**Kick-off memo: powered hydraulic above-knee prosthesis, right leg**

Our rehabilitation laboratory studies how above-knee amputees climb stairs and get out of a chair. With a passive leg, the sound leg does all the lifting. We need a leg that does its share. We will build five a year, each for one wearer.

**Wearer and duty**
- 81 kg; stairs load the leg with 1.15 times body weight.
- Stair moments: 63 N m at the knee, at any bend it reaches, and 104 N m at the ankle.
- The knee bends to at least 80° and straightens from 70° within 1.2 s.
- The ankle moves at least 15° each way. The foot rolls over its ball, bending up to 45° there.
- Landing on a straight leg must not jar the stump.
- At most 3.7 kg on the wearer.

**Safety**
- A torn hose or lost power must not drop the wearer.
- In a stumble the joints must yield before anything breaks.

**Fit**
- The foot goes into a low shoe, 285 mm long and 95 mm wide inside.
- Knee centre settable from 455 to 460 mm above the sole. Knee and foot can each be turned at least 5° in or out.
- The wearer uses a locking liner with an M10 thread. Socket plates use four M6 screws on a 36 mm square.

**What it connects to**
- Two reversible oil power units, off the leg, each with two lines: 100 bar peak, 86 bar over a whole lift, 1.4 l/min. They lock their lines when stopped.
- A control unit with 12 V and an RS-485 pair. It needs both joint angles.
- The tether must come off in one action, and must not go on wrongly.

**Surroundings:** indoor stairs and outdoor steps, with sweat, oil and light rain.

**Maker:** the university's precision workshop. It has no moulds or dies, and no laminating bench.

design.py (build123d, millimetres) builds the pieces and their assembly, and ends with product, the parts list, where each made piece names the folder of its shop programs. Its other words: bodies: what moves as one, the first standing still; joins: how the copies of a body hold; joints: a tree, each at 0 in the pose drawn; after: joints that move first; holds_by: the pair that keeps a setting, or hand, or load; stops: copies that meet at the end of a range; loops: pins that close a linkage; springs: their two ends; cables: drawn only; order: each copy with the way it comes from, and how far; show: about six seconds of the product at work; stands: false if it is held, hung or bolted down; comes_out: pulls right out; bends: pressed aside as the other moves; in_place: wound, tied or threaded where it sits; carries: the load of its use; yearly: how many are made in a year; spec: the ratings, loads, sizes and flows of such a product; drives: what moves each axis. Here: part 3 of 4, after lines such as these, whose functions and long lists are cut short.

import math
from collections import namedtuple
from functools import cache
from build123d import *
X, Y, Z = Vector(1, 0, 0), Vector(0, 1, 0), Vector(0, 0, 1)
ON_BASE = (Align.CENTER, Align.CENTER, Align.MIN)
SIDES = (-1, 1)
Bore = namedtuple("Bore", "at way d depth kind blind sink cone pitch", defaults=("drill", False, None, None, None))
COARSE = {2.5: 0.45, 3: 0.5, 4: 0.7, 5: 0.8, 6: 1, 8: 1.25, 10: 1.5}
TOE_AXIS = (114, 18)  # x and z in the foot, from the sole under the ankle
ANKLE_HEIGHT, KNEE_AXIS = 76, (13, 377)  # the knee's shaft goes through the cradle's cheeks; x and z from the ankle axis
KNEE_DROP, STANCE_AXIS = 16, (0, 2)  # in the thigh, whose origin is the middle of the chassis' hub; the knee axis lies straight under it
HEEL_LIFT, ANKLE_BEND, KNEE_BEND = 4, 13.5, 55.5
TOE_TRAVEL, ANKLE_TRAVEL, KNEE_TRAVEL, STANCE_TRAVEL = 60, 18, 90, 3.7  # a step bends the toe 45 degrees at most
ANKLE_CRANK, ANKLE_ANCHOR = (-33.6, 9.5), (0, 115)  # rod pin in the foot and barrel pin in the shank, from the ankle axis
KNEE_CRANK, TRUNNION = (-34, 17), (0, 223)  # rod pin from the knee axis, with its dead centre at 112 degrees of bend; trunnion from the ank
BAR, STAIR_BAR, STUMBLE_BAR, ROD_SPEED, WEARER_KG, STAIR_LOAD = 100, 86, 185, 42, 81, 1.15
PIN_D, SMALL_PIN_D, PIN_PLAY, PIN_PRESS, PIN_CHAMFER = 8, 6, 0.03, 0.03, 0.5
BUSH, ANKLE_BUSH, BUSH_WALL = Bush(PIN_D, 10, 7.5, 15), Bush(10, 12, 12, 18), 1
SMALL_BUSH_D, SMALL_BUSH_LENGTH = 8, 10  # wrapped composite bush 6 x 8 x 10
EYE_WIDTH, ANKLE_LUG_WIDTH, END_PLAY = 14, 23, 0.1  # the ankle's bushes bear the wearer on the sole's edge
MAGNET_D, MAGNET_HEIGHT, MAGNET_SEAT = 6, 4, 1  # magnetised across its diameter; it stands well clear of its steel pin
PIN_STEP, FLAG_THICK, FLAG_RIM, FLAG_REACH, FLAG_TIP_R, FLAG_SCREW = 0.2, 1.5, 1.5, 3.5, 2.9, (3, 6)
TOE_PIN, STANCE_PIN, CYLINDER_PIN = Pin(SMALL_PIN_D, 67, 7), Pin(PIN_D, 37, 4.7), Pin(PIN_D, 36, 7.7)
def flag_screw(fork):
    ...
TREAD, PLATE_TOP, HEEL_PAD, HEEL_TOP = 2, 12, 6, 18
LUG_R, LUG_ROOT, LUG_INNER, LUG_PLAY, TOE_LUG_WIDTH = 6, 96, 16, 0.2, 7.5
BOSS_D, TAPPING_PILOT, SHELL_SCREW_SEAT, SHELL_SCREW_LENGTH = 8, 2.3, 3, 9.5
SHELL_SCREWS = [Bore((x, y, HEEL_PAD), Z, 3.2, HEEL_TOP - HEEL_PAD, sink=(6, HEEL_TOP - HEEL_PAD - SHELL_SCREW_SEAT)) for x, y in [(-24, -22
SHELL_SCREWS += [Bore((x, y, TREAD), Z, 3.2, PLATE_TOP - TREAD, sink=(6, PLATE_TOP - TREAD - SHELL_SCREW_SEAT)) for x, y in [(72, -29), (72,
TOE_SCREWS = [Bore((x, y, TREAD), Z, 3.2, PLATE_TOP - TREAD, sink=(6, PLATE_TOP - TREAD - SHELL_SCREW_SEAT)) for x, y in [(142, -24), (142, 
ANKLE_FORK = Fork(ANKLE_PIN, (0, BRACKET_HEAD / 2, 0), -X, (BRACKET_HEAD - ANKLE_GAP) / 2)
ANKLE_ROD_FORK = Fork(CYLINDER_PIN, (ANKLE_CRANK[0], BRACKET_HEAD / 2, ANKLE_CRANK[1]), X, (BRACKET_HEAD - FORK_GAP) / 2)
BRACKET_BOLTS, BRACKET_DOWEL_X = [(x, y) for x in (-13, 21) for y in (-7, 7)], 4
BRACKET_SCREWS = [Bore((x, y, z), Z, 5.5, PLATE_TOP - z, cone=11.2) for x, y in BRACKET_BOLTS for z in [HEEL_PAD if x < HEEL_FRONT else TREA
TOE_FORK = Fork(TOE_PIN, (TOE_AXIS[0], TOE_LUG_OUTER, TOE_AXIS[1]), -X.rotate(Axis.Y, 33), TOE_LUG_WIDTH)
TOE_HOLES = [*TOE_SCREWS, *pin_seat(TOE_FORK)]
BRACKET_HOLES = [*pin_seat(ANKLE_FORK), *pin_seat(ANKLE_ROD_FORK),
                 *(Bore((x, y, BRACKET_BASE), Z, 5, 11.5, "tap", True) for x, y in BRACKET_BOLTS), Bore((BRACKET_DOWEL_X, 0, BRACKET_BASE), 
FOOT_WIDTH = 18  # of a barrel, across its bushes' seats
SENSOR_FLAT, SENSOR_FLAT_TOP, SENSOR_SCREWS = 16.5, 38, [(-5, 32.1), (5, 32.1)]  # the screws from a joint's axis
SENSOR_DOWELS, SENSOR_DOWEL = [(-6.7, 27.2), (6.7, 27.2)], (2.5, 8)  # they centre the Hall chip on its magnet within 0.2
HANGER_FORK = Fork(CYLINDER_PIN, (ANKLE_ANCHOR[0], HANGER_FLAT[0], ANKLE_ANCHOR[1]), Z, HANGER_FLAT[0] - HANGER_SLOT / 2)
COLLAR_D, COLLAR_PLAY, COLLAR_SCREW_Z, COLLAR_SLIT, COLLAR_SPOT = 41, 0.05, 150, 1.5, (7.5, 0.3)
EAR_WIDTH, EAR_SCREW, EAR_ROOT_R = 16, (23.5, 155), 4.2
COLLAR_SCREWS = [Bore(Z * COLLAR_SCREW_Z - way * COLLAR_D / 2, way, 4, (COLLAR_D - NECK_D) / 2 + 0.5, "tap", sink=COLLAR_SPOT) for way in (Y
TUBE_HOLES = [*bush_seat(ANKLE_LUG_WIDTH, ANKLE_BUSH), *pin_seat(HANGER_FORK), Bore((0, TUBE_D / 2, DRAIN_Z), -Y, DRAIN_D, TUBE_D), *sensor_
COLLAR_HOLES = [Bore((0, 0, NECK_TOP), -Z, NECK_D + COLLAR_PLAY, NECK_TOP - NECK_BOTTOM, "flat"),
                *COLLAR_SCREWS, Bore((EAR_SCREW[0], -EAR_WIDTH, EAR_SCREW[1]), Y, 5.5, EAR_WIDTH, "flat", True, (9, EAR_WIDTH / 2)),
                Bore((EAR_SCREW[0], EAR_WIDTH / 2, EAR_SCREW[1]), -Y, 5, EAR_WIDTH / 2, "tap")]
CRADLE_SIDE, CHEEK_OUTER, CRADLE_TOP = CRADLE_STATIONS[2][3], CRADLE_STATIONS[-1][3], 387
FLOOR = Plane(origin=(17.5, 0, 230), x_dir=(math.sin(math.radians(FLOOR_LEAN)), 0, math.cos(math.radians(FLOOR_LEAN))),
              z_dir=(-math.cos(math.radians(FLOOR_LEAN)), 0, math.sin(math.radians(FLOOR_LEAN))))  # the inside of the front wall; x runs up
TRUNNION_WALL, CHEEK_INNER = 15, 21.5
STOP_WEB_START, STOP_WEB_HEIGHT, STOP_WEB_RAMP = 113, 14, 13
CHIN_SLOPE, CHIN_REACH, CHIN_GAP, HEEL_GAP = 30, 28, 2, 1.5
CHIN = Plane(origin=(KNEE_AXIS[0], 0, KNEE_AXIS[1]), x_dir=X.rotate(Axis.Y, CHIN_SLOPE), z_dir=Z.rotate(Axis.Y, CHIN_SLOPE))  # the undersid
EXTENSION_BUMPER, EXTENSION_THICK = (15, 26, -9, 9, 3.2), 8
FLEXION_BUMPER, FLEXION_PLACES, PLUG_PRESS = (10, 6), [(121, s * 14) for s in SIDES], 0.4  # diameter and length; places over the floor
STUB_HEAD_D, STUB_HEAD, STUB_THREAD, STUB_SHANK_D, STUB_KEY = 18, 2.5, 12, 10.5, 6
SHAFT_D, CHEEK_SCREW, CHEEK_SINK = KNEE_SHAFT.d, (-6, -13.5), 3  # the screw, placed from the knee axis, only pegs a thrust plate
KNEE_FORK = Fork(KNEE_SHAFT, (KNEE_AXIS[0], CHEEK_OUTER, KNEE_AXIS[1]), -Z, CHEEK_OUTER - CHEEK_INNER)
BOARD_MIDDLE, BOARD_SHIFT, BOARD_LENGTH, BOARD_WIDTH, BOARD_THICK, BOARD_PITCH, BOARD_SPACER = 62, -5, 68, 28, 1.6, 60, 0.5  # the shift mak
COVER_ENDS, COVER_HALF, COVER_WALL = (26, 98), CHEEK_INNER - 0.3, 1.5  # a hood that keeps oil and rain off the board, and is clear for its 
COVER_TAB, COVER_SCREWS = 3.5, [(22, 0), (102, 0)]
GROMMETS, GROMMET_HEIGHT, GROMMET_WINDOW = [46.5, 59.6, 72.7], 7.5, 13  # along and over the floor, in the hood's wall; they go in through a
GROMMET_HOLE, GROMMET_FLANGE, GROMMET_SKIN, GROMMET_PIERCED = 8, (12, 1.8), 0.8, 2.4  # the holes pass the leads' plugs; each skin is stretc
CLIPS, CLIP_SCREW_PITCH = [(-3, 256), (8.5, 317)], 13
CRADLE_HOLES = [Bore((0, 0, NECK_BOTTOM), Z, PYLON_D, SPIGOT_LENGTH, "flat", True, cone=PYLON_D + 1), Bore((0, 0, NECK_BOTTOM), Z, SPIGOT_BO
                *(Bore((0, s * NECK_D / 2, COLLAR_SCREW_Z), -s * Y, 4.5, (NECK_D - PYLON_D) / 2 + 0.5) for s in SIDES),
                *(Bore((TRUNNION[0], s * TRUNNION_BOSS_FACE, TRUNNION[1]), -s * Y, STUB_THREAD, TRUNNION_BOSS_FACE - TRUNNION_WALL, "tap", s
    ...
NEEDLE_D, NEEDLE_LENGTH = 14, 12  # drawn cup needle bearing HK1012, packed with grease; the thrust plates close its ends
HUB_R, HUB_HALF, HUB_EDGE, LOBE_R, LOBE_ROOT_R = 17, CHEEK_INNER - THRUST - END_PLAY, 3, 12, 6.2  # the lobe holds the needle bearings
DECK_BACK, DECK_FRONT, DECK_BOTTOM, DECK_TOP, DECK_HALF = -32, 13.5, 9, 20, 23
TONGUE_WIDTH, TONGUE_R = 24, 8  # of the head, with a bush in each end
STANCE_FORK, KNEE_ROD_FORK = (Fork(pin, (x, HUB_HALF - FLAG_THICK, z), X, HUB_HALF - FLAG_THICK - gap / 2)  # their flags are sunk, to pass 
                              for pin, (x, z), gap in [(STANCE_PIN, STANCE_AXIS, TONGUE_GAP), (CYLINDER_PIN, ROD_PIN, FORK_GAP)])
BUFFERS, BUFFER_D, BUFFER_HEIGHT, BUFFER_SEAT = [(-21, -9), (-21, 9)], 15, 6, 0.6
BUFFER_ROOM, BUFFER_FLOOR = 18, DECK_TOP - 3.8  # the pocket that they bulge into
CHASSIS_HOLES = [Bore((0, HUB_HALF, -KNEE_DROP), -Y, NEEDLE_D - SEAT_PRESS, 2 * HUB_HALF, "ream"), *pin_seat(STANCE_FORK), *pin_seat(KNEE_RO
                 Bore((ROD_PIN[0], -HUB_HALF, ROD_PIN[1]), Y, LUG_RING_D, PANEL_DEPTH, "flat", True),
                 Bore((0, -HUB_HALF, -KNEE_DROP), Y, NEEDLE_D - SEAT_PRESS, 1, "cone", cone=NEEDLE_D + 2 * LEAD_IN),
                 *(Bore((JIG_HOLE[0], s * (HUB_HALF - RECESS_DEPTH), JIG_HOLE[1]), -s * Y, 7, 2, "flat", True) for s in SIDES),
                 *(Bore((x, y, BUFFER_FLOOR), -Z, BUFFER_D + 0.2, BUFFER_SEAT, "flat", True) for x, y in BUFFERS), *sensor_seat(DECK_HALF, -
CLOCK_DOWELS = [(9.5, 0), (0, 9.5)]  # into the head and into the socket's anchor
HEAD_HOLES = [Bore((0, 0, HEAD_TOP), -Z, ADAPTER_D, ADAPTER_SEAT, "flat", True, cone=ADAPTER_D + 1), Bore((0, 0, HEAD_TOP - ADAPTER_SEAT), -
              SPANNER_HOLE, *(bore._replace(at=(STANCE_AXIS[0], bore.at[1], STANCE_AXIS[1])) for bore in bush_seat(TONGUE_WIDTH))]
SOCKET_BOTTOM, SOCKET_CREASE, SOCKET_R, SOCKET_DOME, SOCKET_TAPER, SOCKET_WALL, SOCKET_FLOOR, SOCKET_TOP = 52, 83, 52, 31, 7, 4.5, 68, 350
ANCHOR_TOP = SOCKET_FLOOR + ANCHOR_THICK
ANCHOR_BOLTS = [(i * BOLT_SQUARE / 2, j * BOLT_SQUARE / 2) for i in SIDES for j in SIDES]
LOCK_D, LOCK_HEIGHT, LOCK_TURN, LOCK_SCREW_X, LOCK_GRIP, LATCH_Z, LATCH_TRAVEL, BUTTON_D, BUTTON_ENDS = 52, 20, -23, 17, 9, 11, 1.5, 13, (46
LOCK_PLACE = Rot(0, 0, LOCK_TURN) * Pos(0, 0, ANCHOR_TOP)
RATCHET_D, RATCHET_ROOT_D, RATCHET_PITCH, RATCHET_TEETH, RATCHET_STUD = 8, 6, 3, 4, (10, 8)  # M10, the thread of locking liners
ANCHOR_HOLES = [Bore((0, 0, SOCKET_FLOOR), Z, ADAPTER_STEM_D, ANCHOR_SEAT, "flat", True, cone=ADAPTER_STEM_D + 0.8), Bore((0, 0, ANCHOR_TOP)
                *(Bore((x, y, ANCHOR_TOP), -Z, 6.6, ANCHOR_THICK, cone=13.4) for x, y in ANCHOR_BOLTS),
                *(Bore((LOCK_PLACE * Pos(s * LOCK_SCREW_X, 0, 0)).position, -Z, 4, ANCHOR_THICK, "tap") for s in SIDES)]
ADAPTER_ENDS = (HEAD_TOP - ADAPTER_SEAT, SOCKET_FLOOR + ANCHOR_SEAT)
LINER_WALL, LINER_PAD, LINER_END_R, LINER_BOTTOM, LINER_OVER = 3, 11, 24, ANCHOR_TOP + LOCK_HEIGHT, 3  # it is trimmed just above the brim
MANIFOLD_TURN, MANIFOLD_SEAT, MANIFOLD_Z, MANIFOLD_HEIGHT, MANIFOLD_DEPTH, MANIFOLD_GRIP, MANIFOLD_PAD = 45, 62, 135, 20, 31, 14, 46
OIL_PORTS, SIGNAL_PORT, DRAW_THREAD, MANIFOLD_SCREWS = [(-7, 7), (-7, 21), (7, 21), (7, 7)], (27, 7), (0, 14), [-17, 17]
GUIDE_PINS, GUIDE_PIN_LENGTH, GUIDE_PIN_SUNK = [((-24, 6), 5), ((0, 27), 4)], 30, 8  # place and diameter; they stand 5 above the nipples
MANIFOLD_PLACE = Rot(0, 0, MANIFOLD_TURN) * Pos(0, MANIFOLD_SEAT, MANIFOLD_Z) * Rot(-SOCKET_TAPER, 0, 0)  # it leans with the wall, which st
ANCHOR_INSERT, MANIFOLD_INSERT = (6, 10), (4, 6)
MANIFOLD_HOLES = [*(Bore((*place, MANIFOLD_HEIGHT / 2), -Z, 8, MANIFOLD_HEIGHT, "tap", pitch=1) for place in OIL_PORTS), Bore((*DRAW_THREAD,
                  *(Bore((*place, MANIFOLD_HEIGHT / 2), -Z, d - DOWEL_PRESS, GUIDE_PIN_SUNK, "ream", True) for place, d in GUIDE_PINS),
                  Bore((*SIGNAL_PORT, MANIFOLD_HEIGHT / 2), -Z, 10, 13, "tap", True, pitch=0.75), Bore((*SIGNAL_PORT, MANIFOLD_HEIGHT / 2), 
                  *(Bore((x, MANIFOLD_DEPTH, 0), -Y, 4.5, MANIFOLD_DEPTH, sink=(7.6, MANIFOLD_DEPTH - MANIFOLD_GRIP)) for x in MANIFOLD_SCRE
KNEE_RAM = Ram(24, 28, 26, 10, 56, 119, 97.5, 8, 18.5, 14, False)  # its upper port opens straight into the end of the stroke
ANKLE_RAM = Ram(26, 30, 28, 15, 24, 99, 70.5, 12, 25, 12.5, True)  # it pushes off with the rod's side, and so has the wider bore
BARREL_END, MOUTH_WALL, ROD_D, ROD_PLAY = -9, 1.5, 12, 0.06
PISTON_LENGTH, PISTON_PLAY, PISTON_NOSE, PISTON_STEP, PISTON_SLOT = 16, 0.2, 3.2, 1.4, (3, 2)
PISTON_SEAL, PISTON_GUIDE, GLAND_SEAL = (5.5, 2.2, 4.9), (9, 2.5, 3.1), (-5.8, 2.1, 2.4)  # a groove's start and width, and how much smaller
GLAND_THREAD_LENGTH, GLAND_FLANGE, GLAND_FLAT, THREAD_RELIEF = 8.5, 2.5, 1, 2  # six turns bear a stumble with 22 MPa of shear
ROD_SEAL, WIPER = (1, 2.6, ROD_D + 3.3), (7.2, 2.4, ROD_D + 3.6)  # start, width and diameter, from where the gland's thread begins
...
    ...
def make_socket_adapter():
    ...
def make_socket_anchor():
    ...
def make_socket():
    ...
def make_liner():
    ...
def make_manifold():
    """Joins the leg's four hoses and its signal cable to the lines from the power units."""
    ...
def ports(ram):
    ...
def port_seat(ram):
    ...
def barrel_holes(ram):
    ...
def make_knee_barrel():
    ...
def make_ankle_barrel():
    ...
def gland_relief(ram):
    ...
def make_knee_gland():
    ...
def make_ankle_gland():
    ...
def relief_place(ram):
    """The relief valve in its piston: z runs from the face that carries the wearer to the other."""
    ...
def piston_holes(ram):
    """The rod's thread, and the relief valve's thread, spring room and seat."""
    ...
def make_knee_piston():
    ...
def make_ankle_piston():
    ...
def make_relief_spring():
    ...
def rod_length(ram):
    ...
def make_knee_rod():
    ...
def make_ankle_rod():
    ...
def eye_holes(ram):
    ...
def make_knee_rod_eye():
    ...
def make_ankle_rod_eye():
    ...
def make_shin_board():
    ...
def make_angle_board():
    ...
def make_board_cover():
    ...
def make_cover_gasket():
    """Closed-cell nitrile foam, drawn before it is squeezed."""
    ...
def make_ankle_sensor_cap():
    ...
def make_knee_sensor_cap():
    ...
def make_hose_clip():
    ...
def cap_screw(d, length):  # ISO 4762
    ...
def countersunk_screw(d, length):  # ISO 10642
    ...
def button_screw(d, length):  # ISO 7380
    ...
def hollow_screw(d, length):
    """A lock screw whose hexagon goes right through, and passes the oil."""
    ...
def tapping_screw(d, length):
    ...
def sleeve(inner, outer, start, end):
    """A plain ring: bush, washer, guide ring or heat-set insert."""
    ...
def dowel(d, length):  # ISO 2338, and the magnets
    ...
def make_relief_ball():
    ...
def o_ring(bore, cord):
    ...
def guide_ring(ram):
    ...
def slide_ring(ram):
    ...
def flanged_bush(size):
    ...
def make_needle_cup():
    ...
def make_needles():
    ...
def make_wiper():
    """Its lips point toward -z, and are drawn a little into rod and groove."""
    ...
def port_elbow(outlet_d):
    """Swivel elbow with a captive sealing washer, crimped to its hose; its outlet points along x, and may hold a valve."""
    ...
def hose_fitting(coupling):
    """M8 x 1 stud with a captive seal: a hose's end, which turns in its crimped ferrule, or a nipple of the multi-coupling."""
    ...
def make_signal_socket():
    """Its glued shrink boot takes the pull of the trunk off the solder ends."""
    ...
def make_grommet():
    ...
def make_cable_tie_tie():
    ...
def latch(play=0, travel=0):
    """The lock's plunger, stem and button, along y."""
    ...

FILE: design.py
def make_shuttle_lock():
    with BuildPart() as lock:
        Cylinder(LOCK_D / 2, LOCK_HEIGHT, align=ON_BASE)
        add(latch(0.1, LATCH_TRAVEL), mode=Mode.SUBTRACT)
        add(cutters([Bore((0, 0, LOCK_HEIGHT), -Z, RATCHET_D + 0.1, LOCK_HEIGHT, cone=RATCHET_D + 3),
                     *(Bore((s * LOCK_SCREW_X, 0, LOCK_HEIGHT), -Z, 4.5, LOCK_HEIGHT, sink=(8, LOCK_HEIGHT - LOCK_GRIP)) for s in SIDES)]), mode=Mode.SUBTRACT)
    return lock.part


def make_lock_button():
    """A lip in its plunger lies over a tooth of the pin, until the button is pressed."""
    catch = (RATCHET_D - RATCHET_ROOT_D) / 2
    with BuildPart() as button:
        add(latch())
        with BuildSketch():
            SlotCenterToCenter(2 * LATCH_TRAVEL, RATCHET_D + 1, rotation=90)
        extrude(amount=LOCK_HEIGHT, mode=Mode.SUBTRACT)
        extrude(face(rectangle(-5, 5, -RATCHET_D, catch - RATCHET_D / 2), level(LATCH_Z)), 1, dir=Z)
    return button.part


def make_lock_pin():
    r, root, stud = RATCHET_D / 2, RATCHET_ROOT_D / 2, RATCHET_STUD[0] / 2
    teeth = [point for k in range(RATCHET_TEETH) for z in [LATCH_Z + (k - 2) * RATCHET_PITCH] for point in [(r, z), (root, z), (root, z + 1.2)]]
    with BuildPart() as pin:
        revolve(turned([(0, 1), (r / 2, 1), *teeth, (r, LATCH_Z + 2 * RATCHET_PITCH), (r, LOCK_HEIGHT), (stud, LOCK_HEIGHT), (stud, LOCK_HEIGHT + RATCHET_STUD[1]), (0, LOCK_HEIGHT + RATCHET_STUD[1])]), Axis.Z)
    return pin.part


# ---------------------------------------------------------------- the links' places
def pivot(point, y=0):
    return Pos(point[0], y, point[1])


def at(point, way, x_dir=None):
    """A place whose z points along a way."""
    return Plane(origin=point, z_dir=way, x_dir=x_dir).location


def across(frame, point, y, s=1):
    """A place on a pivot, whose z points to the left (1) or right (-1)."""
    return frame * at((point[0], y, point[1]), s * Y, X)


def seated(frame, bore):
    """The place of a screw whose head lies in a bore."""
    return frame * at(Vector(bore.at) + bore.way * (bore.sink or (0, 0))[1], -bore.way)


def in_fork(frame, fork):
    return frame * at(fork.at, Y, fork.flag)


def aimed(base, pin):
    """The frame of a barrel that swings at base and points at pin, with its ports to the back, and its length."""
    way = pin.position - base.position
    return at(base.position, way, Y.cross(way) * math.copysign(1, way.Z)), way.length


TOE = Location()
FOOT = pivot(TOE_AXIS) * Rot(0, HEEL_LIFT, 0) * pivot(TOE_AXIS).inverse()
BRACKET = FOOT * Pos(0, 0, ANKLE_HEIGHT)
SHANK = BRACKET * Rot(0, ANKLE_BEND, 0)
CHEEKS = SHANK * pivot(KNEE_AXIS)
KNEE = CHEEKS * Rot(0, -KNEE_BEND, 0)
THIGH = KNEE * Pos(0, 0, KNEE_DROP)
LOCK = THIGH * LOCK_PLACE
MANIFOLD = THIGH * MANIFOLD_PLACE
KNEE_BARREL, KNEE_LENGTH = aimed(SHANK * pivot(TRUNNION), KNEE * pivot(KNEE_CRANK))
ANKLE_BARREL, ANKLE_LENGTH = aimed(SHANK * pivot(ANKLE_ANCHOR), BRACKET * pivot(ANKLE_CRANK))
CYLINDERS = [(KNEE_RAM, KNEE_BARREL, KNEE_LENGTH), (ANKLE_RAM, ANKLE_BARREL, ANKLE_LENGTH)]
GLANDS = [frame * Pos(0, 0, ram.end - GLAND_THREAD_LENGTH) for ram, frame, _ in CYLINDERS]
PISTONS = [frame * Pos(0, 0, ram.floor + length - ram.shut) for ram, frame, length in CYLINDERS]
EYES = [frame * Pos(0, 0, length) for _, frame, length in CYLINDERS]
ELBOWS = [KNEE_BARREL * at((-port_seat(KNEE_RAM), 0, z), -X, Z.rotate(Axis.X, -turn)) for z, turn in zip(ports(KNEE_RAM), KNEE_OUTLETS)]
ELBOWS += [ANKLE_BARREL * at((-port_seat(ANKLE_RAM), 0, z), -X, -Y) for z in ports(ANKLE_RAM)]
SENSORS = [KNEE * at((0, KNEE_MAGNET_FACE, 0), Y, Z), SHANK * at((0, ANKLE_MAGNET_FACE, 0), Y, Z)]
ANGLE_BOARDS = [sensor * at((0, 0, ANGLE_BOARD_GAP + BOARD_THICK), -Z, X) for sensor in SENSORS]
SHIN_FLOOR = SHANK * FLOOR.location
SHIN_BOARD = SHIN_FLOOR * Pos(BOARD_MIDDLE, BOARD_SHIFT, BOARD_SPACER)
CLIP_PLACES = [across(SHANK, clip, CRADLE_SIDE) for clip in CLIPS]
SPRING = across(TOE, TOE_AXIS, 0, -1) * Rot(0, 0, -HEEL_LIFT / 2)
FITTINGS = [[MANIFOLD * at((*place, s * MANIFOLD_HEIGHT / 2), s * Z, Y) for place in OIL_PORTS] for s in SIDES]
SIGNAL_SOCKET = MANIFOLD * Pos(*SIGNAL_PORT, MANIFOLD_HEIGHT / 2)
RELIEFS = [place * relief_place(ram).location for place, (ram, *_) in zip(PISTONS, CYLINDERS)]
FORKS = [(TOE, TOE_FORK), (BRACKET, ANKLE_FORK), (SHANK, KNEE_FORK), (THIGH, STANCE_FORK), (THIGH, KNEE_ROD_FORK), (SHANK, HANGER_FORK), (BRACKET, ANKLE_ROD_FORK)]


def middle_of(groove_sizes):
    return Pos(0, 0, groove_sizes[0] + groove_sizes[1] / 2)


if __name__ == "__main__":
    cylinder_pin, thrust_plate, stub = make_cylinder_pin(), make_thrust_plate(), make_trunnion_stub()
    buffer, bumper, angle_board, hose_clip = make_stance_buffer(), make_flexion_bumper(), make_angle_board(), make_hose_clip()
    small_bush, ball = sleeve(SMALL_PIN_D, SMALL_BUSH_D, 0, SMALL_BUSH_LENGTH), make_relief_ball()
    bush_seats = [(THIGH * pivot(STANCE_AXIS), TONGUE_WIDTH), (KNEE_BARREL, FOOT_WIDTH), (ANKLE_BARREL, FOOT_WIDTH), (EYES[0], EYE_WIDTH), (EYES[1], EYE_WIDTH)]
    sensor_seats = [(KNEE, DECK_HALF), (SHANK, SENSOR_FLAT)]
    guide_pins = [MANIFOLD * Pos(*place, MANIFOLD_HEIGHT / 2 - GUIDE_PIN_SUNK) * dowel(d, GUIDE_PIN_LENGTH) for place, d in GUIDE_PINS]
    assembly = Compound(children=[
        TOE * make_toe_plate(),  # Toe plate-1
        TOE * make_toe_tread(),  # Toe tread-1
        TOE * make_toe_shell(),  # Toe shell-1
        in_fork(TOE, TOE_FORK) * make_toe_pin(),  # Toe pin-1
        SPRING * make_toe_spring(),  # Toe spring-1
        FOOT * make_sole_plate(),  # Sole plate-1
        FOOT * make_sole_tread(),  # Sole tread-1
        FOOT * make_heel_pad(),  # Heel pad-1
        FOOT * make_heel_block(),  # Heel block-1
        FOOT * make_foot_shell(),  # Foot shell-1
        *[seated(frame, bore) * tapping_screw(2.9, SHELL_SCREW_LENGTH) for frame, bores in [(FOOT, SHELL_SCREWS), (TOE, TOE_SCREWS)] for bore in bores],  # Shell screw
        *[across(FOOT, TOE_AXIS, s * LUG_INNER, s) * small_bush for s in SIDES],  # Small bush
        BRACKET * make_foot_bracket(),  # Foot bracket-1
        *[seated(FOOT, bore) * countersunk_screw(5, 16) for bore in BRACKET_SCREWS[:2]],  # Heel screw
        *[seated(FOOT, bore) * countersunk_screw(5, 20) for bore in BRACKET_SCREWS[2:]],  # Arch screw
        FOOT * Pos(BRACKET_DOWEL_X, 0, PLATE_TOP - 6) * dowel(4, 12),  # Dowel-1
        in_fork(BRACKET, ANKLE_FORK) * make_ankle_pin(),  # Ankle pin-1
        *[across(SHANK, (0, 0), s * ANKLE_LUG_WIDTH / 2, s) * flanged_bush(ANKLE_BUSH) for s in SIDES],  # Ankle bush
        SHANK * make_lower_shank(),  # Lower shank-1
        *[across(frame, (0, 0), s * width / 2, s) * flanged_bush(BUSH) for frame, width in bush_seats for s in SIDES],  # Flanged bush
        SHANK * make_height_ring(),  # Height ring-1
        SHANK * make_collar(),  # Collar-1
        *[seated(SHANK, bore) * cap_screw(4, 8) for bore in COLLAR_SCREWS[:2]],  # Collar screw
        seated(SHANK, COLLAR_SCREWS[2]) * cap_screw(4, 5),  # Key screw-1
        across(SHANK, EAR_SCREW, -EAR_WIDTH / 2, -1) * cap_screw(5, 16),  # Clamp screw-1
        SHANK * make_shin_cradle(),  # Shin cradle-1
        *[across(SHANK, TRUNNION, 0, s) * stub for s in SIDES],  # Trunnion stub
        KNEE_BARREL * make_knee_barrel(),  # Knee barrel-1
        ANKLE_BARREL * make_ankle_barrel(),  # Ankle barrel-1
        GLANDS[0] * make_knee_gland(),  # Knee gland-1
        GLANDS[1] * make_ankle_gland(),  # Ankle gland-1
        GLANDS[0] * middle_of(GLAND_SEAL) * o_ring(KNEE_RAM.bore - 2.5, 1.5),  # Knee gland seal-1
        GLANDS[1] * middle_of(GLAND_SEAL) * o_ring(ANKLE_RAM.bore - 2.5, 1.5),  # Ankle gland seal-1
        *[place * middle_of(ROD_SEAL) * o_ring(ROD_D, 2) for place in GLANDS],  # Rod seal
        *[place * middle_of(WIPER) * Rot(180, 0, 0) * make_wiper() for place in GLANDS],  # Wiper
        PISTONS[0] * make_knee_piston(),  # Knee piston-1
        PISTONS[1] * make_ankle_piston(),  # Ankle piston-1
        PISTONS[0] * middle_of(PISTON_SEAL) * o_ring(KNEE_RAM.bore - 5, 1.8),  # Knee piston seal-1
        PISTONS[1] * middle_of(PISTON_SEAL) * o_ring(ANKLE_RAM.bore - 5, 1.8),  # Ankle piston seal-1
        PISTONS[0] * middle_of(PISTON_SEAL) * slide_ring(KNEE_RAM),  # Knee slide ring-1
        PISTONS[1] * middle_of(PISTON_SEAL) * slide_ring(ANKLE_RAM),  # Ankle slide ring-1
        PISTONS[0] * middle_of(PISTON_GUIDE) * guide_ring(KNEE_RAM),  # Knee guide ring-1
        PISTONS[1] * middle_of(PISTON_GUIDE) * guide_ring(ANKLE_RAM),  # Ankle guide ring-1
        PISTONS[0] * Pos(0, 0, PISTON_LENGTH) * make_knee_rod(),  # Knee rod-1
        PISTONS[1] * Pos(0, 0, PISTON_LENGTH) * make_ankle_rod(),  # Ankle rod-1
        EYES[0] * make_knee_rod_eye(),  # Knee rod eye-1
        EYES[1] * make_ankle_rod_eye(),  # Ankle rod eye-1
        *[place * Pos(0, 0, RELIEF_BALL_Z) * ball for place in RELIEFS],  # Relief ball
        *[place * Pos(0, 0, RELIEF_SPRING_Z) * make_relief_spring() for place in RELIEFS],  # Relief spring
        *[place * Pos(0, 0, RELIEF_SPRING_Z + RELIEF_FITTED) * hollow_screw(*RELIEF_SCREW) for place in RELIEFS],  # Relief screw
        *[place * port_elbow(VALVE_D) for place in ELBOWS[::3]],  # Burst valve
        *[place * port_elbow(FERRULE_D) for place in ELBOWS[1:3]],  # Port elbow
        *[in_fork(frame, fork) * cylinder_pin for frame, fork in FORKS if fork.pin == CYLINDER_PIN],  # Cylinder pin
        *[frame * at(flag_screw(fork) + Y * FLAG_THICK, Y) * button_screw(*FLAG_SCREW) for frame, fork in FORKS],  # Flag screw
        *[CHEEKS * at(s * CHEEK_INNER * Y, -s * Y, pivot(CHEEK_SCREW).position) * thrust_plate for s in SIDES],  # Thrust plate
        *[across(CHEEKS, CHEEK_SCREW, s * (CHEEK_OUTER - CHEEK_SINK), s) * cap_screw(4, 6) for s in SIDES],  # Cheek screw
        SHANK * CHIN.location * Pos(0, 0, -EXTENSION_THICK) * make_extension_bumper(),  # Extension bumper-1
        *[SHIN_FLOOR * Pos(*place, STOP_WEB_HEIGHT + HEEL_GAP - FLEXION_BUMPER[1]) * bumper for place in FLEXION_PLACES],  # Flexion bumper
        in_fork(SHANK, KNEE_FORK) * make_knee_shaft(),  # Knee shaft-1
        *[across(KNEE, (0, 0), s * (HUB_HALF - 0.5 - NEEDLE_LENGTH / 2)) * make_needle_cup() for s in SIDES],  # Needle cup
        *[across(KNEE, (0, 0), s * (HUB_HALF - 0.5 - NEEDLE_LENGTH / 2)) * make_needles() for s in SIDES],  # Needles
        THIGH * make_knee_chassis(),  # Knee chassis-1
        *[THIGH * Pos(x, y, BUFFER_FLOOR - BUFFER_SEAT) * buffer for x, y in BUFFERS],  # Stance buffer
        THIGH * make_knee_head(),  # Knee head-1
        in_fork(THIGH, STANCE_FORK) * make_stance_pin(),  # Stance pin-1
        THIGH * make_socket_adapter(),  # Socket adapter-1
        *[THIGH * Pos(*place, z) * dowel(3, 8) for place, z in zip(CLOCK_DOWELS, (ADAPTER_ENDS[0] - 3, ADAPTER_ENDS[1] - 5))],  # Clocking dowel
        THIGH * make_socket(),  # Socket-1
        THIGH * make_socket_anchor(),  # Socket anchor-1
        *[THIGH * Pos(x, y, SOCKET_FLOOR) * sleeve(ANCHOR_INSERT[0], ANCHOR_INSERT[0] + 1, -ANCHOR_INSERT[1], 0) for x, y in ANCHOR_BOLTS],  # Anchor insert
        *[THIGH * Pos(x, y, ANCHOR_TOP) * countersunk_screw(6, 20) for x, y in ANCHOR_BOLTS],  # Anchor screw
        THIGH * Pos(0, 0, ANCHOR_TOP) * countersunk_screw(10, 55),  # Centre bolt-1
        LOCK * make_shuttle_lock(),  # Shuttle lock-1
        LOCK * make_lock_button(),  # Lock button-1
        *[LOCK * Pos(s * LOCK_SCREW_X, 0, LOCK_GRIP) * cap_screw(4, 16) for s in SIDES],  # Lock screw
        LOCK * make_lock_pin(),  # Lock pin-1
        THIGH * make_liner(),  # Liner-1
        MANIFOLD * make_manifold(),  # Manifold-1
        *[MANIFOLD * at((x, 0, 0), Y) * sleeve(MANIFOLD_INSERT[0], MANIFOLD_INSERT[0] + 1, -MANIFOLD_INSERT[1], 0) for x in MANIFOLD_SCREWS],  # Manifold insert
        *[MANIFOLD * at((x, MANIFOLD_GRIP, 0), Y) * cap_screw(4, 20) for x in MANIFOLD_SCREWS],  # Manifold screw
        *[place * hose_fitting(False) for place in FITTINGS[0]],  # Hose end
        *[place * hose_fitting(True) for place in FITTINGS[1]],  # Quick coupling
        guide_pins[0],  # Thick guide pin-1
        guide_pins[1],  # Thin guide pin-1
        SIGNAL_SOCKET * make_signal_socket(),  # Signal socket-1
        *[sensor * Pos(0, 0, -MAGNET_HEIGHT) * dowel(MAGNET_D, MAGNET_HEIGHT) for sensor in SENSORS],  # Magnet
        SENSORS[0] * make_knee_sensor_cap(),  # Knee sensor cap-1
        SENSORS[1] * make_ankle_sensor_cap(),  # Ankle sensor cap-1
        *[place * angle_board for place in ANGLE_BOARDS],  # Angle board
        *[place * Pos(s * ANGLE_SCREW_X, 0, BOARD_THICK) * tapping_screw(2.2, 6.5) for place in ANGLE_BOARDS for s in SIDES],  # Angle board screw
        *[across(frame, point, seat + SENSOR_GRIP) * cap_screw(3, 10) for frame, seat in sensor_seats for point in SENSOR_SCREWS],  # Cap screw
        *[across(frame, point, seat - SENSOR_DOWEL[1] / 2) * dowel(*SENSOR_DOWEL) for frame, seat in sensor_seats for point in SENSOR_DOWELS],  # Sensor dowel
        SHIN_BOARD * make_shin_board(),  # Shin board-1
        *[SHIN_BOARD * Pos(s * BOARD_PITCH / 2, 0, BOARD_THICK) * cap_screw(2.5, 6) for s in SIDES],  # Shin board screw
        *[SHIN_BOARD * Pos(s * BOARD_PITCH / 2, 0, -BOARD_SPACER) * sleeve(2.7, 6, 0, BOARD_SPACER) for s in SIDES],  # Board spacer
        SHIN_FLOOR * make_cover_gasket(),  # Cover gasket-1
        SHIN_FLOOR * make_board_cover(),  # Board cover-1
        *[SHIN_FLOOR * Pos(*place, COVER_TAB) * button_screw(3, 8) for place in COVER_SCREWS],  # Cover screw
        *[across(SHIN_FLOOR, (x, GROMMET_HEIGHT), COVER_HALF) * make_grommet() for x in GROMMETS],  # Grommet
        *[SHIN_FLOOR * Pos(x, CABLE_TIE_Y, GROMMET_HEIGHT) * make_cable_tie_tie() for x in GROMMETS],  # Cable tie
        *[place * hose_clip for place in CLIP_PLACES],  # Hose clip
        *[place * Pos(s * CLIP_SCREW_PITCH, 0, SENSOR_GRIP) * cap_screw(3, 8) for place in CLIP_PLACES for s in SIDES],  # Clip screw
    ])


# ---------------------------------------------------------------- product
def made(name, material, finish, **more):
    return {name: {"folder": name.lower().replace(" ", "_"), "material": material, "finish": finish, **more}}


def bought(name, what, **more):
    return {name: {"bought": what, **more}}


def copies(name, *numbers):
    return [f"{name}-{n}" for n in numbers or [1]]


def spot(frame, *point):
    return tuple((frame * Pos(*point) if point else frame).position)


def heading(frame, way):
    return tuple((frame * Pos(way)).position - frame.position)


def put(names, frame=TOE, way=Z, travel=40, **more):
    """A step of the assembly: the copies come from a way that is given in a link's frame."""
    return {"put": names, "from": heading(frame, way), "travel": travel, **more}


def via(body, frame, point, way):
    """A point that a hose or cable passes."""
    return [body, spot(frame, *point), heading(frame, Vector(way).normalized())]


def past_knee(n):
    """Line n of five crosses the knee beside its axis, where bending changes its length least, with a bow of slack."""
    return [via(body, frame * Rot(0, 0, turn) * Pos(place) * Rot(-outward, 0, 0) * Rot(0, forward, 0), ((n - 2) * pitch, 0, 0), Z)
            for (body, frame), (turn, place, forward, outward, pitch) in zip([("shank", CHEEKS), ("knee", KNEE), ("thigh", KNEE)], LINE_ROWS)]


def in_clip(clip, slot):
    return via("shank", CLIP_PLACES[clip], (CLIP_SLOTS[slot][0], 0, CLIP_CENTRE), -Y)


def hoses():
    """From each port up the inner side of the leg to the manifold."""
    ways = [[via(body, ELBOWS[n], (ELBOW_REACH, 0, ELBOW_OUTLET), X)] for n, body in [(1, "knee barrel"), (0, "knee barrel"), (3, "ankle barrel"), (2, "ankle barrel")]]
    ways[1].append(via("shank", SHANK, (-21, 33, 290), Z))
    for slot, (n, bend) in enumerate(zip((3, 2), HOSE_BENDS)):
        ways[2 + slot] += [via("ankle barrel", ELBOWS[n], (ELBOW_REACH + bend, -bend, ELBOW_OUTLET), -Y), in_clip(0, slot), in_clip(1, slot)]
    return [[*way, *past_knee(n), via("thigh", FITTINGS[0][n], (0, 0, FITTING_LENGTH), -Z)] for n, way in enumerate(ways)]


def to_shin_board(n):
    """From beside the cradle through grommet n to its plug; the sensors' plugs are lower than the trunk's."""
    drop, slope = (2, 0.5) if n == 1 else (2.6, 0.9)
    places = [(COVER_HALF + GROMMET_FLANGE[1], GROMMET_HEIGHT, -Y), (CABLE_TIE_Y, GROMMET_HEIGHT, -Y), (BOARD_SHIFT + BOARD_WIDTH / 2, GROMMET_HEIGHT - drop, -Y - Z * slope)]
    return [via("shank", SHIN_FLOOR, (GROMMETS[n], y, z), way) for y, z, way in places]

def leads():
    """The cables of the ankle's and the knee's angle board, and the trunk; the knee's has a loop that lasts to a right angle."""
    starts = [[via(body, sensor, (x, 0, SENSOR_CABLE), X) for x in (ANGLE_BOARD[1] - 2, SENSOR_END)] for body, sensor in zip(("knee", "shank"), SENSORS)]
    outward = [[body, point, tuple(-Vector(way))] for body, point, way in to_shin_board(1)[::-1]]
    return [[*starts[1], via("shank", SHANK, (2, 28, COLLAR_SCREW_Z), Z), via("shank", SHANK, (4, 32.5, 205), Z), in_clip(0, 2), *to_shin_board(0)],
            [*starts[0], via("knee", KNEE, (-12, 39, 57), -X), via("knee", KNEE, (-24, 37, 38), X / 5 - Z), via("shank", SHANK, (2, 34, 363), X - Z / 1.5),
             via("shank", SHANK, (30, 36, 326), -Z), *to_shin_board(2)],
            [*outward, in_clip(1, 2), *past_knee(4), via("thigh", SIGNAL_SOCKET, (0, 0, -SOCKET_TAIL), Z)]]


def hinge(name, on, moves, frame, **more):
    return {"name": name, "type": "hinge", "on": on, "moves": moves, "at": spot(frame), "axis": (0, 1, 0), **more}


def cylinder_steps(name, n):
    """Eye, rod, gland and piston are put together and tightened outside; they go into the barrel as one, and the gland closes it."""
    _, frame, _ = CYLINDERS[n - 1]
    return {"group": f"{name} cylinder", "steps": [
        {"put": copies(f"{name} barrel")}, put(copies("Flanged bush", 2 * n + 1), frame, -Y, 15), put(copies("Flanged bush", 2 * n + 2), frame, Y, 15),
        {"group": f"{name} rod", "steps": [
            {"put": copies(f"{name} rod eye")}, put(copies("Flanged bush", 2 * n + 5), frame, -Y, 15), put(copies("Flanged bush", 2 * n + 6), frame, Y, 15), put(copies(f"{name} rod"), frame, -Z, 15),
            {"group": f"{name} gland", "steps": [{"put": copies(f"{name} gland")}, put(copies("Rod seal", n), frame, Z, 15), put(copies("Wiper", n), frame, Z, 15), put(copies(f"{name} gland seal"), frame, -Z, 35)]},
            put([f"@{name} gland"], frame, -Z, 90),
            {"group": f"{name} piston", "steps": [{"put": copies(f"{name} piston")}, put(copies(f"{name} piston seal"), frame, -Z, 15), put(copies(f"{name} slide ring"), frame, -Z, 15),
                                                  put(copies(f"{name} guide ring"), frame, Z, 15), *(put(copies(f"Relief {part}", n), RELIEFS[n - 1], Z, 20) for part in RELIEF_PARTS)]},
            put([f"@{name} piston"], frame, -Z, 15)]},
        put([f"@{name} rod"], frame, Z, 110), put(PORT_FITTINGS[name], frame, -X, 15)]}


def pin_steps(name, n):
    """A pin is pressed home with a guide through its flag, and then gets screw n."""
    return [put([name], TOE, Y, 90), put(copies("Flag screw", n), TOE, Y, 20)]


def sensor_steps(name, n):
    return {"group": f"{name} sensor", "steps": [{"put": copies(f"{name} sensor cap")}, put(copies("Angle board", n), TOE, -Y, 20), put(copies("Angle board screw", 2 * n - 1, 2 * n), TOE, -Y, 20)]}


def ram_joints(name, frame, swing):
    ends = sorted(posture(0, *angles)[f"{name} rod"] for angles in [(-ANKLE_TRAVEL, 0), (ANKLE_TRAVEL, KNEE_TRAVEL)])
    return [hinge(f"{name} barrel", "shank", f"{name} barrel", frame, range=swing),
            {"name": f"{name} rod", "type": "slide", "on": f"{name} barrel", "moves": f"{name} rod", "at": spot(frame), "axis": heading(frame, Z), "range": ends}]


def thrust(ram, bar):
    """A cylinder's push or, less the rod's area, its pull."""
    return round(bar / 10 * math.pi * (ram.bore ** 2 - ram.pulls * ROD_D ** 2) / 4)


def posture(heel_lift, ankle_bend, knee_bend, stance=0):
    """The travel of toe, rods and stance pivot that gives a posture."""
    knee = pivot(KNEE_AXIS) * Rot(0, -knee_bend, 0) * pivot(KNEE_CRANK)
    ankle = Rot(0, -ankle_bend, 0) * pivot(ANKLE_CRANK)
    return {"toe": heel_lift - HEEL_LIFT, "knee rod": aimed(pivot(TRUNNION), knee)[1] - KNEE_LENGTH, "ankle rod": aimed(pivot(ANKLE_ANCHOR), ankle)[1] - ANKLE_LENGTH, "stance flex": stance}


STRONG, TOUGH, CASE = "aluminium 7075-T6", "alloy steel 42CrMo4", "case-hardening steel 16MnCr5"
GREY, DULL, TAUPE, LILAC, TAN = "#787b7e anodised", "#66686c steel", "#66625c anodised", "#8b8fa0", "#d2a26c plastic"
TEAL = "#5f8c8e steel"
LINED = {"material": "mild steel strip with sintered bronze and PTFE lining", "finish": "tin-plated steel"}
ELBOW = {"material": "steel", "finish": f"{LILAC} zinc steel", "threads": [thread(True, PORT_THREAD, 0.5, 0, -PORT_STUD)]}
PORT_FITTINGS = {name: [f"Burst valve-{n}", f"Port elbow-{n}"] for n, name in [(1, "Knee"), (2, "Ankle")]}
RELIEF_PARTS, GUIDES = ("ball", "spring", "screw"), ["Thick guide pin-1", "Thin guide pin-1"]
SHUTTLE_LOCK = "prosthetic shuttle lock 52 x 20 for an 8 mm ratchet pin, with sprung latch and release button"
STAIR_NEWTONS = round(STAIR_LOAD * WEARER_KG * 9.81)

product = {
    "name": "Powered hydraulic above-knee prosthesis",
    "yearly": 5,
    "pieces": {
        **made("Toe plate", STRONG, GREY, threads=threads(TOE_HOLES)), **made("Sole plate", STRONG, GREY), **made("Foot bracket", STRONG, "#6d7176 anodised", threads=threads(BRACKET_HOLES)),
        **made("Toe shell", "PA12", TAN), **made("Foot shell", "PA12", TAN),
        **made("Toe tread", "rubber NR", "black rubber"), **made("Sole tread", "rubber NR", "black rubber"), **made("Heel pad", "rubber NR", "black rubber"), **made("Heel block", "rubber NR", "black rubber"),
        **made("Toe spring", "spring steel", "steel", flexible=True),
        **made("Toe pin", CASE, DULL), **made("Ankle pin", CASE, DULL), **made("Cylinder pin", CASE, DULL), **made("Stance pin", CASE, DULL), **made("Knee shaft", CASE, DULL),
        **made("Lower shank", STRONG, "#2f7d32 anodised", threads=threads(TUBE_HOLES)), **made("Height ring", STRONG, "#6b4f78 anodised"),
        **made("Collar", STRONG, "#5f8c8e anodised", threads=threads(COLLAR_HOLES)), **made("Shin cradle", STRONG, "#343434 anodised", threads=threads(CRADLE_HOLES)),
        **made("Trunnion stub", TOUGH, "blackened steel", threads=[thread(True, STUB_THREAD, 1, TRUNNION_WALL, STUB_RELIEF[0])]),
        **{name: sizes for joint, ram, eye in [("Knee", KNEE_RAM, LILAC), ("Ankle", ANKLE_RAM, "#5a5d62")] for name, sizes in {
            **made(f"{joint} barrel", TOUGH, f"{LILAC} paint", threads=[thread(False, ram.thread, 1, ram.end, ram.end - GLAND_THREAD_LENGTH + 0.5), *threads(barrel_holes(ram))]),
            **made(f"{joint} gland", "phosphor bronze", f"{LILAC} nickel", threads=[thread(True, ram.thread, 1, 0, gland_relief(ram)[0])]),
            **made(f"{joint} piston", "phosphor bronze", "bronze", threads=threads(piston_holes(ram))),
            **made(f"{joint} rod eye", TOUGH, f"{eye} paint", threads=threads(eye_holes(ram))),
            **made(f"{joint} rod", TOUGH, f"{LILAC} chrome" if joint == "Knee" else "#4f8553 chrome",
                   threads=[thread(True, STUD_D, 1, -STUD_LENGTH, -THREAD_RELIEF), thread(True, STUD_D, 1, rod_length(ram) + THREAD_RELIEF, rod_length(ram) + STUD_LENGTH)])}.items()},
        **made("Knee chassis", STRONG, TAUPE, threads=threads(CHASSIS_HOLES)), **made("Knee head", STRONG, "#7b766f anodised", threads=threads(HEAD_HOLES)), **made("Thrust plate", "acetal (POM)", "black plastic"),
        **made("Stance buffer", "TPU", "black rubber"), **made("Extension bumper", "rubber NR", "black rubber"), **made("Flexion bumper", "rubber NR", "black rubber"),
        **made("Socket adapter", "titanium grade 2", f"{LILAC} titanium"), **made("Socket anchor", STRONG, GREY, threads=threads(ANCHOR_HOLES)), **made("Socket", "PA12", "#9a9c9b plastic"),
        **made("Manifold", STRONG, GREY, threads=threads(MANIFOLD_HOLES)),
        **made("Knee sensor cap", "PA12", "#343434 plastic"), **made("Ankle sensor cap", "PA12", "#343434 plastic"), **made("Hose clip", "PA12", "#343434 plastic"),
        **made("Board cover", "resin", "clear"), **made("Shin board", "FR4", "green"), **made("Angle board", "FR4", "green"),
        **made("Cover gasket", "foam", "black rubber"), **made("Relief spring", "spring steel", "steel"),
        **bought("Liner", "silicone locking liner for an above-knee socket, 3 mm, with an M10 umbrella", material="silicone", finish="#c9c9c4 plastic", grams=310,
                 threads=[thread(False, RATCHET_STUD[0], 1.5, LINER_BOTTOM, LINER_BOTTOM + RATCHET_STUD[1] + 1)]),
        **bought("Shuttle lock", SHUTTLE_LOCK, material="acetal (POM)", finish="black plastic", grams=52), **bought("Lock button", SHUTTLE_LOCK, material="stainless steel, with a plastic button", finish="black plastic", grams=26),
        **bought("Lock pin", "ratchet pin 8 x 19 for a locking liner, M10", material="stainless steel", finish="stainless steel", grams=10,
                 threads=[thread(True, RATCHET_STUD[0], 1.5, LOCK_HEIGHT, LOCK_HEIGHT + RATCHET_STUD[1])]),
        **bought("Flanged bush", "flanged composite bush 8 x 10 x 7.5, flange 15", grams=2.33, **LINED), **bought("Small bush", "wrapped composite bush 6 x 8 x 10", grams=1.65, **LINED),
        **bought("Ankle bush", "flanged composite bush 10 x 12 x 12, flange 18", grams=4.17, **LINED),
        **bought("Needle cup", "drawn cup needle bearing HK1012, 10 x 14 x 12", material="case-hardened sheet steel", finish="bright steel", grams=2.64),
        **bought("Needles", "drawn cup needle bearing HK1012, 10 x 14 x 12", material="bearing steel 100Cr6 needles in a steel cage", finish="bright steel", grams=2.16),
        **{name: sizes for joint, ram in [("Knee", KNEE_RAM), ("Ankle", ANKLE_RAM)] for name, sizes in {
            **bought(f"{joint} piston seal", f"ORING {ram.bore - 5}x1.8", material="rubber NBR"), **bought(f"{joint} gland seal", f"ORING {ram.bore - 2.5}x1.5", material="rubber NBR"),
            **bought(f"{joint} slide ring", f"piston slide ring for a {ram.bore} mm bore, groove {ram.bore - PISTON_SEAL[2]:g} x 2.2, polyurethane, 250 bar",
                     material="polyurethane rubber 58 shore d", finish="blue", grams=0.007 * ram.bore),
            **bought(f"{joint} guide ring", f"split piston guide ring for a {ram.bore} mm bore, groove {ram.bore - PISTON_GUIDE[2]:g} x 2.5, bronze-filled PTFE",
                     material="PTFE", finish="brown plastic", grams=0.03 * ram.bore, flexible=True)}.items()},
        **bought("Rod seal", "ORING 12x2", material="rubber NBR"),  # 90 Shore A, across a gap of 0.03
        **bought("Wiper", "rod wiper 12 x 15.6 x 2.4, polyurethane", material="polyurethane rubber 90 shore a", finish="blue", grams=0.18),
        **bought("Port elbow", "swivel elbow M5 x 0.5 with captive seal, crimped to DN3 hose, 315 bar", grams=6, **ELBOW),
        **bought("Burst valve", "swivel elbow M5 x 0.5 with captive seal and a hose-burst valve that shuts at 2 l/min, crimped to DN3 hose, 315 bar", grams=8, **ELBOW),
        **bought("Relief ball", "BALL 2.5"),
        **bought("Relief screw", "hollow lock screw M4 x 4, with a 2 mm hexagon right through", material="steel", finish="blackened steel", grams=0.25,
                 threads=[thread(True, RELIEF_SCREW[0], COARSE[RELIEF_SCREW[0]], RELIEF_SCREW[1], 0)]),
        **bought("Hose end", "swivel hose end M8 x 1 with captive seal, crimped to DN3 hose, 315 bar", material="steel", finish="zinc steel", grams=8, threads=[thread(True, 8, 1, 0, -FITTING_STUD)]),
        **bought("Quick coupling", "multi-coupling nipple DN3, M8 x 1 with captive seal, self-closing, 315 bar", material="steel", finish="zinc steel", grams=8, threads=[thread(True, 8, 1, 0, -FITTING_STUD)]),
        **bought("Signal socket", "panel socket M8 A, 4 pins, M10 x 0.75 front mount, with lead and shrink boot, 30 V, 3 A", material="brass, nickel plated", finish="nickel", grams=6, threads=[thread(True, 10, 0.75, 0, -12)]),
        **bought("Grommet", "rubber grommet, blind, for an 8 mm hole, 8 x 5, 1.5 mm panel", material="rubber", finish="black rubber", grams=0.52, flexible=True),
        **bought("Cable tie", "cable tie 2.5 x 100, nylon, 80 N", material="pa66", finish="natural white nylon", grams=0.3, flexible=True), **bought("Board spacer", "NYLON M2.5"),
        **bought("Magnet", "MAGNET 6x4"), **bought("Dowel", "ISO2338 4x12"), **bought("Clocking dowel", "ISO2338 3x8"), **bought("Sensor dowel", "ISO2338 2.5x8"),
        **bought("Thick guide pin", "ISO2338 5x30"), **bought("Thin guide pin", "ISO2338 4x30"), **bought("Flag screw", "ISO7380 M3x6"),
        **bought("Anchor insert", "INSERT M6x10"), **bought("Manifold insert", "INSERT M4x6"),
        **bought("Shell screw", "TAPPING 2.9x9.5"), **bought("Angle board screw", "TAPPING 2.2x6.5"),
        **bought("Heel screw", "ISO10642 M5x16"), **bought("Arch screw", "ISO10642 M5x20"), **bought("Anchor screw", "ISO10642 M6x20"), **bought("Centre bolt", "ISO10642 M10x55"),
        **bought("Collar screw", "ISO4762 M4x8", finish=TEAL), **bought("Key screw", "ISO4762 M4x5", finish=TEAL), **bought("Clamp screw", "ISO4762 M5x16", finish=TEAL),
        **bought("Cheek screw", "ISO4762 M4x6", finish="blackened steel"), **bought("Cover screw", "ISO7380 M3x8"),
        **bought("Manifold screw", "ISO4762 M4x20"), **bought("Lock screw", "ISO4762 M4x16"), **bought("Cap screw", "ISO4762 M3x10"), **bought("Clip screw", "ISO4762 M3x8"), **bought("Shin board screw", "ISO4762 M2.5x6"),
    },
    "bodies": {
        "toe": ["Toe plate-1", "Toe tread-1", "Toe shell-1", "Toe pin-1", "Flag screw-1", "Toe spring-1", *copies("Shell screw", 5, 6)],
        "foot": ["Sole plate-1", "Sole tread-1", "Heel pad-1", "Heel block-1", "Foot shell-1", "Foot bracket-1", "Dowel-1", "Magnet-2", *copies("Shell screw", 1, 2, 3, 4),
                 *copies("Small bush", 1, 2), *copies("Heel screw", 1, 2), *copies("Arch screw", 1, 2), "Ankle pin-1", "Cylinder pin-3", *copies("Flag screw", 2, 7)],
        "shank": ["Lower shank-1", "Height ring-1", "Collar-1", "Clamp screw-1", "Key screw-1", "Shin cradle-1", "Cylinder pin-2", "Extension bumper-1", "Knee shaft-1", "Magnet-1",
                  "Ankle sensor cap-1", "Angle board-2", "Shin board-1", "Board cover-1", "Cover gasket-1", *copies("Ankle bush", 1, 2), *copies("Collar screw", 1, 2), *copies("Trunnion stub", 1, 2),
                  *copies("Flag screw", 3, 6), *copies("Sensor dowel", 3, 4),
                  *copies("Cheek screw", 1, 2), *copies("Flexion bumper", 1, 2), *copies("Thrust plate", 1, 2), *copies("Needles", 1, 2), *copies("Cover screw", 1, 2),
                  *copies("Angle board screw", 3, 4), *copies("Cap screw", 3, 4), *copies("Shin board screw", 1, 2), *copies("Grommet", 1, 2, 3), *copies("Hose clip", 1, 2), *copies("Clip screw", 1, 2, 3, 4),
                  *copies("Board spacer", 1, 2), *copies("Cable tie", 1, 2, 3)],
        "knee": ["Knee chassis-1", "Cylinder pin-1", "Stance pin-1", "Knee sensor cap-1", "Angle board-1", *copies("Needle cup", 1, 2), *copies("Flag screw", 4, 5), *copies("Sensor dowel", 1, 2),
                 *copies("Cap screw", 1, 2), *copies("Stance buffer", 1, 2), *copies("Angle board screw", 1, 2)],
        "thigh": ["Knee head-1", "Socket adapter-1", "Socket-1", "Socket anchor-1", "Centre bolt-1", "Shuttle lock-1", "Manifold-1", "Signal socket-1", *GUIDES,
                  *copies("Flanged bush", 1, 2), *copies("Clocking dowel", 1, 2), *copies("Lock screw", 1, 2),
                  *copies("Anchor insert", 1, 2, 3, 4), *copies("Anchor screw", 1, 2, 3, 4), *copies("Manifold insert", 1, 2), *copies("Manifold screw", 1, 2), *copies("Hose end", 1, 2, 3, 4), *copies("Quick coupling", 1, 2, 3, 4)],
        "lock button": ["Lock button-1"], "liner": ["Liner-1", "Lock pin-1"],
        **{f"{name.lower()} barrel": [f"{name} barrel-1", f"{name} gland-1", f"{name} gland seal-1", f"Rod seal-{n}", f"Wiper-{n}", *copies("Flanged bush", 2 * n + 1, 2 * n + 2), *PORT_FITTINGS[name]]
           for n, name in [(1, "Knee"), (2, "Ankle")]},
        **{f"{name.lower()} rod": [*(f"{name} {piece}-1" for piece in ("rod", "rod eye", "piston", "piston seal", "slide ring", "guide ring")), *copies("Flanged bush", 2 * n + 5, 2 * n + 6),
                                   *(f"Relief {part}-{n}" for part in RELIEF_PARTS)]
           for n, name in [(1, "Knee"), (2, "Ankle")]},
    },
    # Threadlocker holds the threads that turn or shake: the rods' studs, glands, trunnion stubs, centre bolt, lock pin, and the flag, relief, cheek, collar, heel and arch screws.
    "joins": [
        ["Toe tread-1", "Toe plate-1", "glue"], ["Sole tread-1", "Sole plate-1", "glue"], ["Heel pad-1", "Sole plate-1", "glue"], ["Heel block-1", "Heel pad-1", "glue"], ["Heel block-1", "Sole plate-1", "glue"],
        ["Magnet-1", "Knee shaft-1", "glue"], ["Magnet-2", "Ankle pin-1", "glue"],
        *([a, b, "press"] for b, inner in {
            "Toe plate-1": ["Toe pin-1"], "Sole plate-1": ["Dowel-1", *copies("Small bush", 1, 2)], "Foot bracket-1": ["Ankle pin-1", "Cylinder pin-3"],
            "Lower shank-1": ["Cylinder pin-2", *copies("Ankle bush", 1, 2), *copies("Sensor dowel", 3, 4)], "Manifold-1": GUIDES,
            "Knee barrel-1": copies("Flanged bush", 3, 4), "Ankle barrel-1": copies("Flanged bush", 5, 6), "Knee rod eye-1": copies("Flanged bush", 7, 8), "Ankle rod eye-1": copies("Flanged bush", 9, 10),
            "Shin cradle-1": ["Knee shaft-1", "Extension bumper-1", *copies("Flexion bumper", 1, 2)],
            "Knee chassis-1": ["Cylinder pin-1", "Stance pin-1", *copies("Needle cup", 1, 2), *copies("Sensor dowel", 1, 2)],
            "Knee head-1": copies("Flanged bush", 1, 2), "Socket adapter-1": copies("Clocking dowel", 1, 2),
            "Socket-1": [*copies("Anchor insert", 1, 2, 3, 4), *copies("Manifold insert", 1, 2)]}.items() for a in inner),
        ["Collar-1", "Shin cradle-1", "clamp"],
    ],
    "joints": [
        hinge("toe", "toe", "foot", pivot(TOE_AXIS), range=[-HEEL_LIFT, TOE_TRAVEL - HEEL_LIFT]),
        hinge("ankle", "foot", "shank", SHANK, range=[-ANKLE_TRAVEL - ANKLE_BEND, ANKLE_TRAVEL - ANKLE_BEND]),
        hinge("knee", "shank", "knee", KNEE, axis=(0, -1, 0), range=[-KNEE_BEND, KNEE_TRAVEL - KNEE_BEND]),
        hinge("stance flex", "knee", "thigh", THIGH * pivot(STANCE_AXIS), axis=(0, -1, 0), range=[0, STANCE_TRAVEL], holds_by=["Stance buffer-1", "Knee head-1"]),
        *ram_joints("knee", KNEE_BARREL, [-2, 8]), *ram_joints("ankle", ANKLE_BARREL, [-2, 2]),
        {"name": "lock release", "type": "slide", "on": "thigh", "moves": "lock button", "at": spot(LOCK, 0, 0, LATCH_Z), "axis": heading(LOCK, -Y), "range": [0, LATCH_TRAVEL], "holds_by": ["Lock button-1", "Shuttle lock-1"]},
        {"name": "take off", "type": "slide", "on": "thigh", "moves": "liner", "at": spot(LOCK), "axis": heading(LOCK, Z), "range": [0, SOCKET_TOP - ANCHOR_TOP], "comes_out": True,
         "after": {"lock release": LATCH_TRAVEL}, "holds_by": ["Lock button-1", "Lock pin-1"]},
    ],
    "loops": [{"between": ["knee rod", "knee"], "at": spot(EYES[0]), "axis": (0, 1, 0)}, {"between": ["ankle rod", "foot"], "at": spot(EYES[1]), "axis": (0, 1, 0)}],
    "stops": [{"joint": "toe", "at": -HEEL_LIFT, "between": ["Sole plate-1", "Toe plate-1"]}, {"joint": "toe", "at": TOE_TRAVEL - HEEL_LIFT, "between": ["Sole plate-1", "Toe plate-1"]},
              {"joint": "knee", "at": -KNEE_BEND, "between": ["Knee chassis-1", "Extension bumper-1"]}, {"joint": "knee", "at": KNEE_TRAVEL - KNEE_BEND, "between": ["Knee chassis-1", "Flexion bumper-1"]},
              *({"joint": "stance flex", "at": end, "between": ["Knee head-1", "Knee chassis-1"]} for end in (0, STANCE_TRAVEL)),
              *({"joint": "lock release", "at": end, "between": ["Lock button-1", "Shuttle lock-1"]} for end in (0, LATCH_TRAVEL)), {"joint": "take off", "at": 0, "between": ["Liner-1", "Shuttle lock-1"]}],
    "bends": [["Stance buffer-1", "Knee head-1"], ["Stance buffer-2", "Knee head-1"]],
    "springs": [{"copy": "Toe spring-1", "from": ["foot", spot(SPRING, *spring_path() @ 0)], "to": ["toe", spot(SPRING, *spring_path() @ 1)]}],
    # Each cylinder is rated in the way that it works: at 86 bar the knee's pushes 3.9 kN, and the ankle's pulls 3.6 kN.
    # The knee then straightens with 70 N m at 90 degrees of bend, 118 at 70 and up to 148 at 35; 70 degrees take a second.
    # The ankle pushes off with 119 to 125 N m. Just past the ends of its range, its piston ends the stroke.
    "drives": [{"joint": f"{name.lower()} rod", "by": [f"{name} barrel-1", f"{name} piston-1"], "rated": thrust(ram, STAIR_BAR), "peak": thrust(ram, BAR), "speed": ROD_SPEED}
               for name, ram in [("Knee", KNEE_RAM), ("Ankle", ANKLE_RAM)]],
    "stands": False,  # it is worn, and its wearer keeps the balance
    # Oil, ISO VG 15: each cylinder has two DN3 hoses to the manifold, and two DN6 in the tether to a reversible power unit of its own; cold and at full speed they cost 5 bar.
    # A unit has a 24 V 350 W motor (18 A, 35 A at peak; the oil takes 225 W at most) on a fused reversing driver, relief valves at 100 bar, and pilot-operated
    # check valves that hold the joint without power. Behind these stand the pressure sensors that tell stance from swing, and shock valves:
    # 150 bar where a line carries the wearer, 25 bar where it only swings the leg or takes the oil from a piston's relief valve.
    # If a hose that carries the wearer tears, the burst valve at its barrel shuts, and knee or ankle stays up.
    # The hand-held stop opens the motors' supply at the units. Nothing on the leg carries motor current.
    # 12 V, 0.1 A: from the control unit through the signal socket and the trunk cable (12 V, ground, RS-485 A and B) to the shin board.
    # A TVS array guards A and B there. The trunk's plug is a JST GH and the sensors' are JST SH, so 12 V can't be plugged onto 3.3 V.
    # 3.3 V, 60 mA: from the shin board's regulator to its controller, inertial unit and line driver, and to both angle boards.
    # Knee and ankle angle: a Hall encoder each, on an I2C input of the shin board, through a four-core cable each.
    "cables": [*({"d": HOSE_D, "finish": "black rubber", "through": way} for way in hoses()), *({"d": CABLE_D, "finish": "black rubber", "through": way} for way in leads())],
    "order": [
        {"put": ["Toe plate-1"]},
        {"group": "foot", "steps": [
            {"put": ["Sole plate-1"]}, put(["Small bush-1"], TOE, -Y, 20), put(["Small bush-2"], TOE, Y, 20), put(["Dowel-1"], FOOT, Z, 20),
            put(["Foot shell-1"], FOOT, Z), put(copies("Shell screw", 1, 2, 3, 4), FOOT, -Z, 25),
            put(["Foot bracket-1"], FOOT, Z, 70), put([*copies("Heel screw", 1, 2), *copies("Arch screw", 1, 2)], FOOT, -Z, 25),
            {"group": "heel", "steps": [{"put": ["Heel pad-1"]}, put(["Heel block-1"], FOOT, Z, 20)]}, put(["@heel"], FOOT, -Z, 25), put(["Sole tread-1"], FOOT, -Z, 20)]},
        put(["@foot"], FOOT, -X), put(["Toe spring-1"], TOE, X + Z / 4, 60), *pin_steps("Toe pin-1", 1),
        put(["Toe shell-1"]), put(copies("Shell screw", 5, 6), TOE, -Z, 25), put(["Toe tread-1"], TOE, -Z, 20),
        {"group": "lower shank", "steps": [
            {"put": ["Lower shank-1"]}, put(["Ankle bush-1"], TOE, -Y, 20), put(["Ankle bush-2"], TOE, Y, 20), put(copies("Sensor dowel", 3, 4), TOE, Y, 15),
            cylinder_steps("Ankle", 2), put(["@Ankle cylinder"], SHANK, -X - Z / 3, 50), *pin_steps("Cylinder pin-2", 6)]},
        put(["@lower shank"], FOOT, Z, 50), *pin_steps("Ankle pin-1", 2), *pin_steps("Cylinder pin-3", 7), put(["Magnet-2"], TOE, Y, 15),
        sensor_steps("Ankle", 2), put(["@Ankle sensor"], TOE, Y, 20), put(copies("Cap screw", 3, 4), TOE, Y, 20),
        put(["Height ring-1"], SHANK, Z, 60), put(["Collar-1"], SHANK, Z, 60),
        {"group": "shin", "steps": [
            {"put": ["Shin cradle-1"]}, put(copies("Board spacer", 1, 2), SHIN_BOARD, Z, 60), put(["Shin board-1"], SHIN_BOARD, Z, 60), put(copies("Shin board screw", 1, 2), SHIN_BOARD, Z, 60),
            put(["Cover gasket-1"], SHIN_FLOOR, Z, 60), put(["Board cover-1"], SHIN_FLOOR, Z, 60), put(copies("Cover screw", 1, 2), SHIN_FLOOR, Z, 60),
            put(copies("Grommet", 1, 2, 3), TOE, Y, 15), {"put": copies("Cable tie", 1, 2, 3), "in_place": "tied"}, put(copies("Hose clip", 1, 2), TOE, Y, 15), put(copies("Clip screw", 1, 2, 3, 4), TOE, Y, 20),
            put(["Extension bumper-1"], SHANK, CHIN.z_dir), put(copies("Flexion bumper", 1, 2), SHIN_FLOOR, Z),
            put(["Cheek screw-1"], TOE, -Y, 20), put(["Cheek screw-2"], TOE, Y, 20),
            *({"put": copies("Thrust plate", n), "path": [heading(SHANK, -5 * s * Y), heading(SHANK, -40 * X)]} for n, s in enumerate(SIDES, 1)),
            {"group": "knee", "steps": [
                {"put": ["Knee chassis-1"]}, put(["Needle cup-1", "Needles-1"], TOE, -Y, 20), put(["Needle cup-2", "Needles-2"], TOE, Y, 20),
                put(copies("Sensor dowel", 1, 2), TOE, Y, 15), put(copies("Stance buffer", 1, 2), THIGH, Z, 15),
                {"group": "head", "steps": [{"put": ["Knee head-1"]}, put(["Flanged bush-1"], TOE, -Y, 25), put(["Flanged bush-2"], TOE, Y, 25)]},
                put(["@head"], THIGH, Z), *pin_steps("Stance pin-1", 4)]},
            put(["@knee"], SHANK, Z - X / 2, 60), *pin_steps("Knee shaft-1", 3),
            cylinder_steps("Knee", 1), {"put": ["@Knee cylinder"], "path": [heading(SHANK, -3 * Z), heading(SHANK, -60 * X)]},
            put(["Trunnion stub-1"], TOE, -Y, 30), put(["Trunnion stub-2"], TOE, Y, 30), *pin_steps("Cylinder pin-1", 5),
            put(["Magnet-1"], TOE, Y, 15), sensor_steps("Knee", 1), put(["@Knee sensor"], TOE, Y, 20), put(copies("Cap screw", 1, 2), TOE, Y, 25)]},
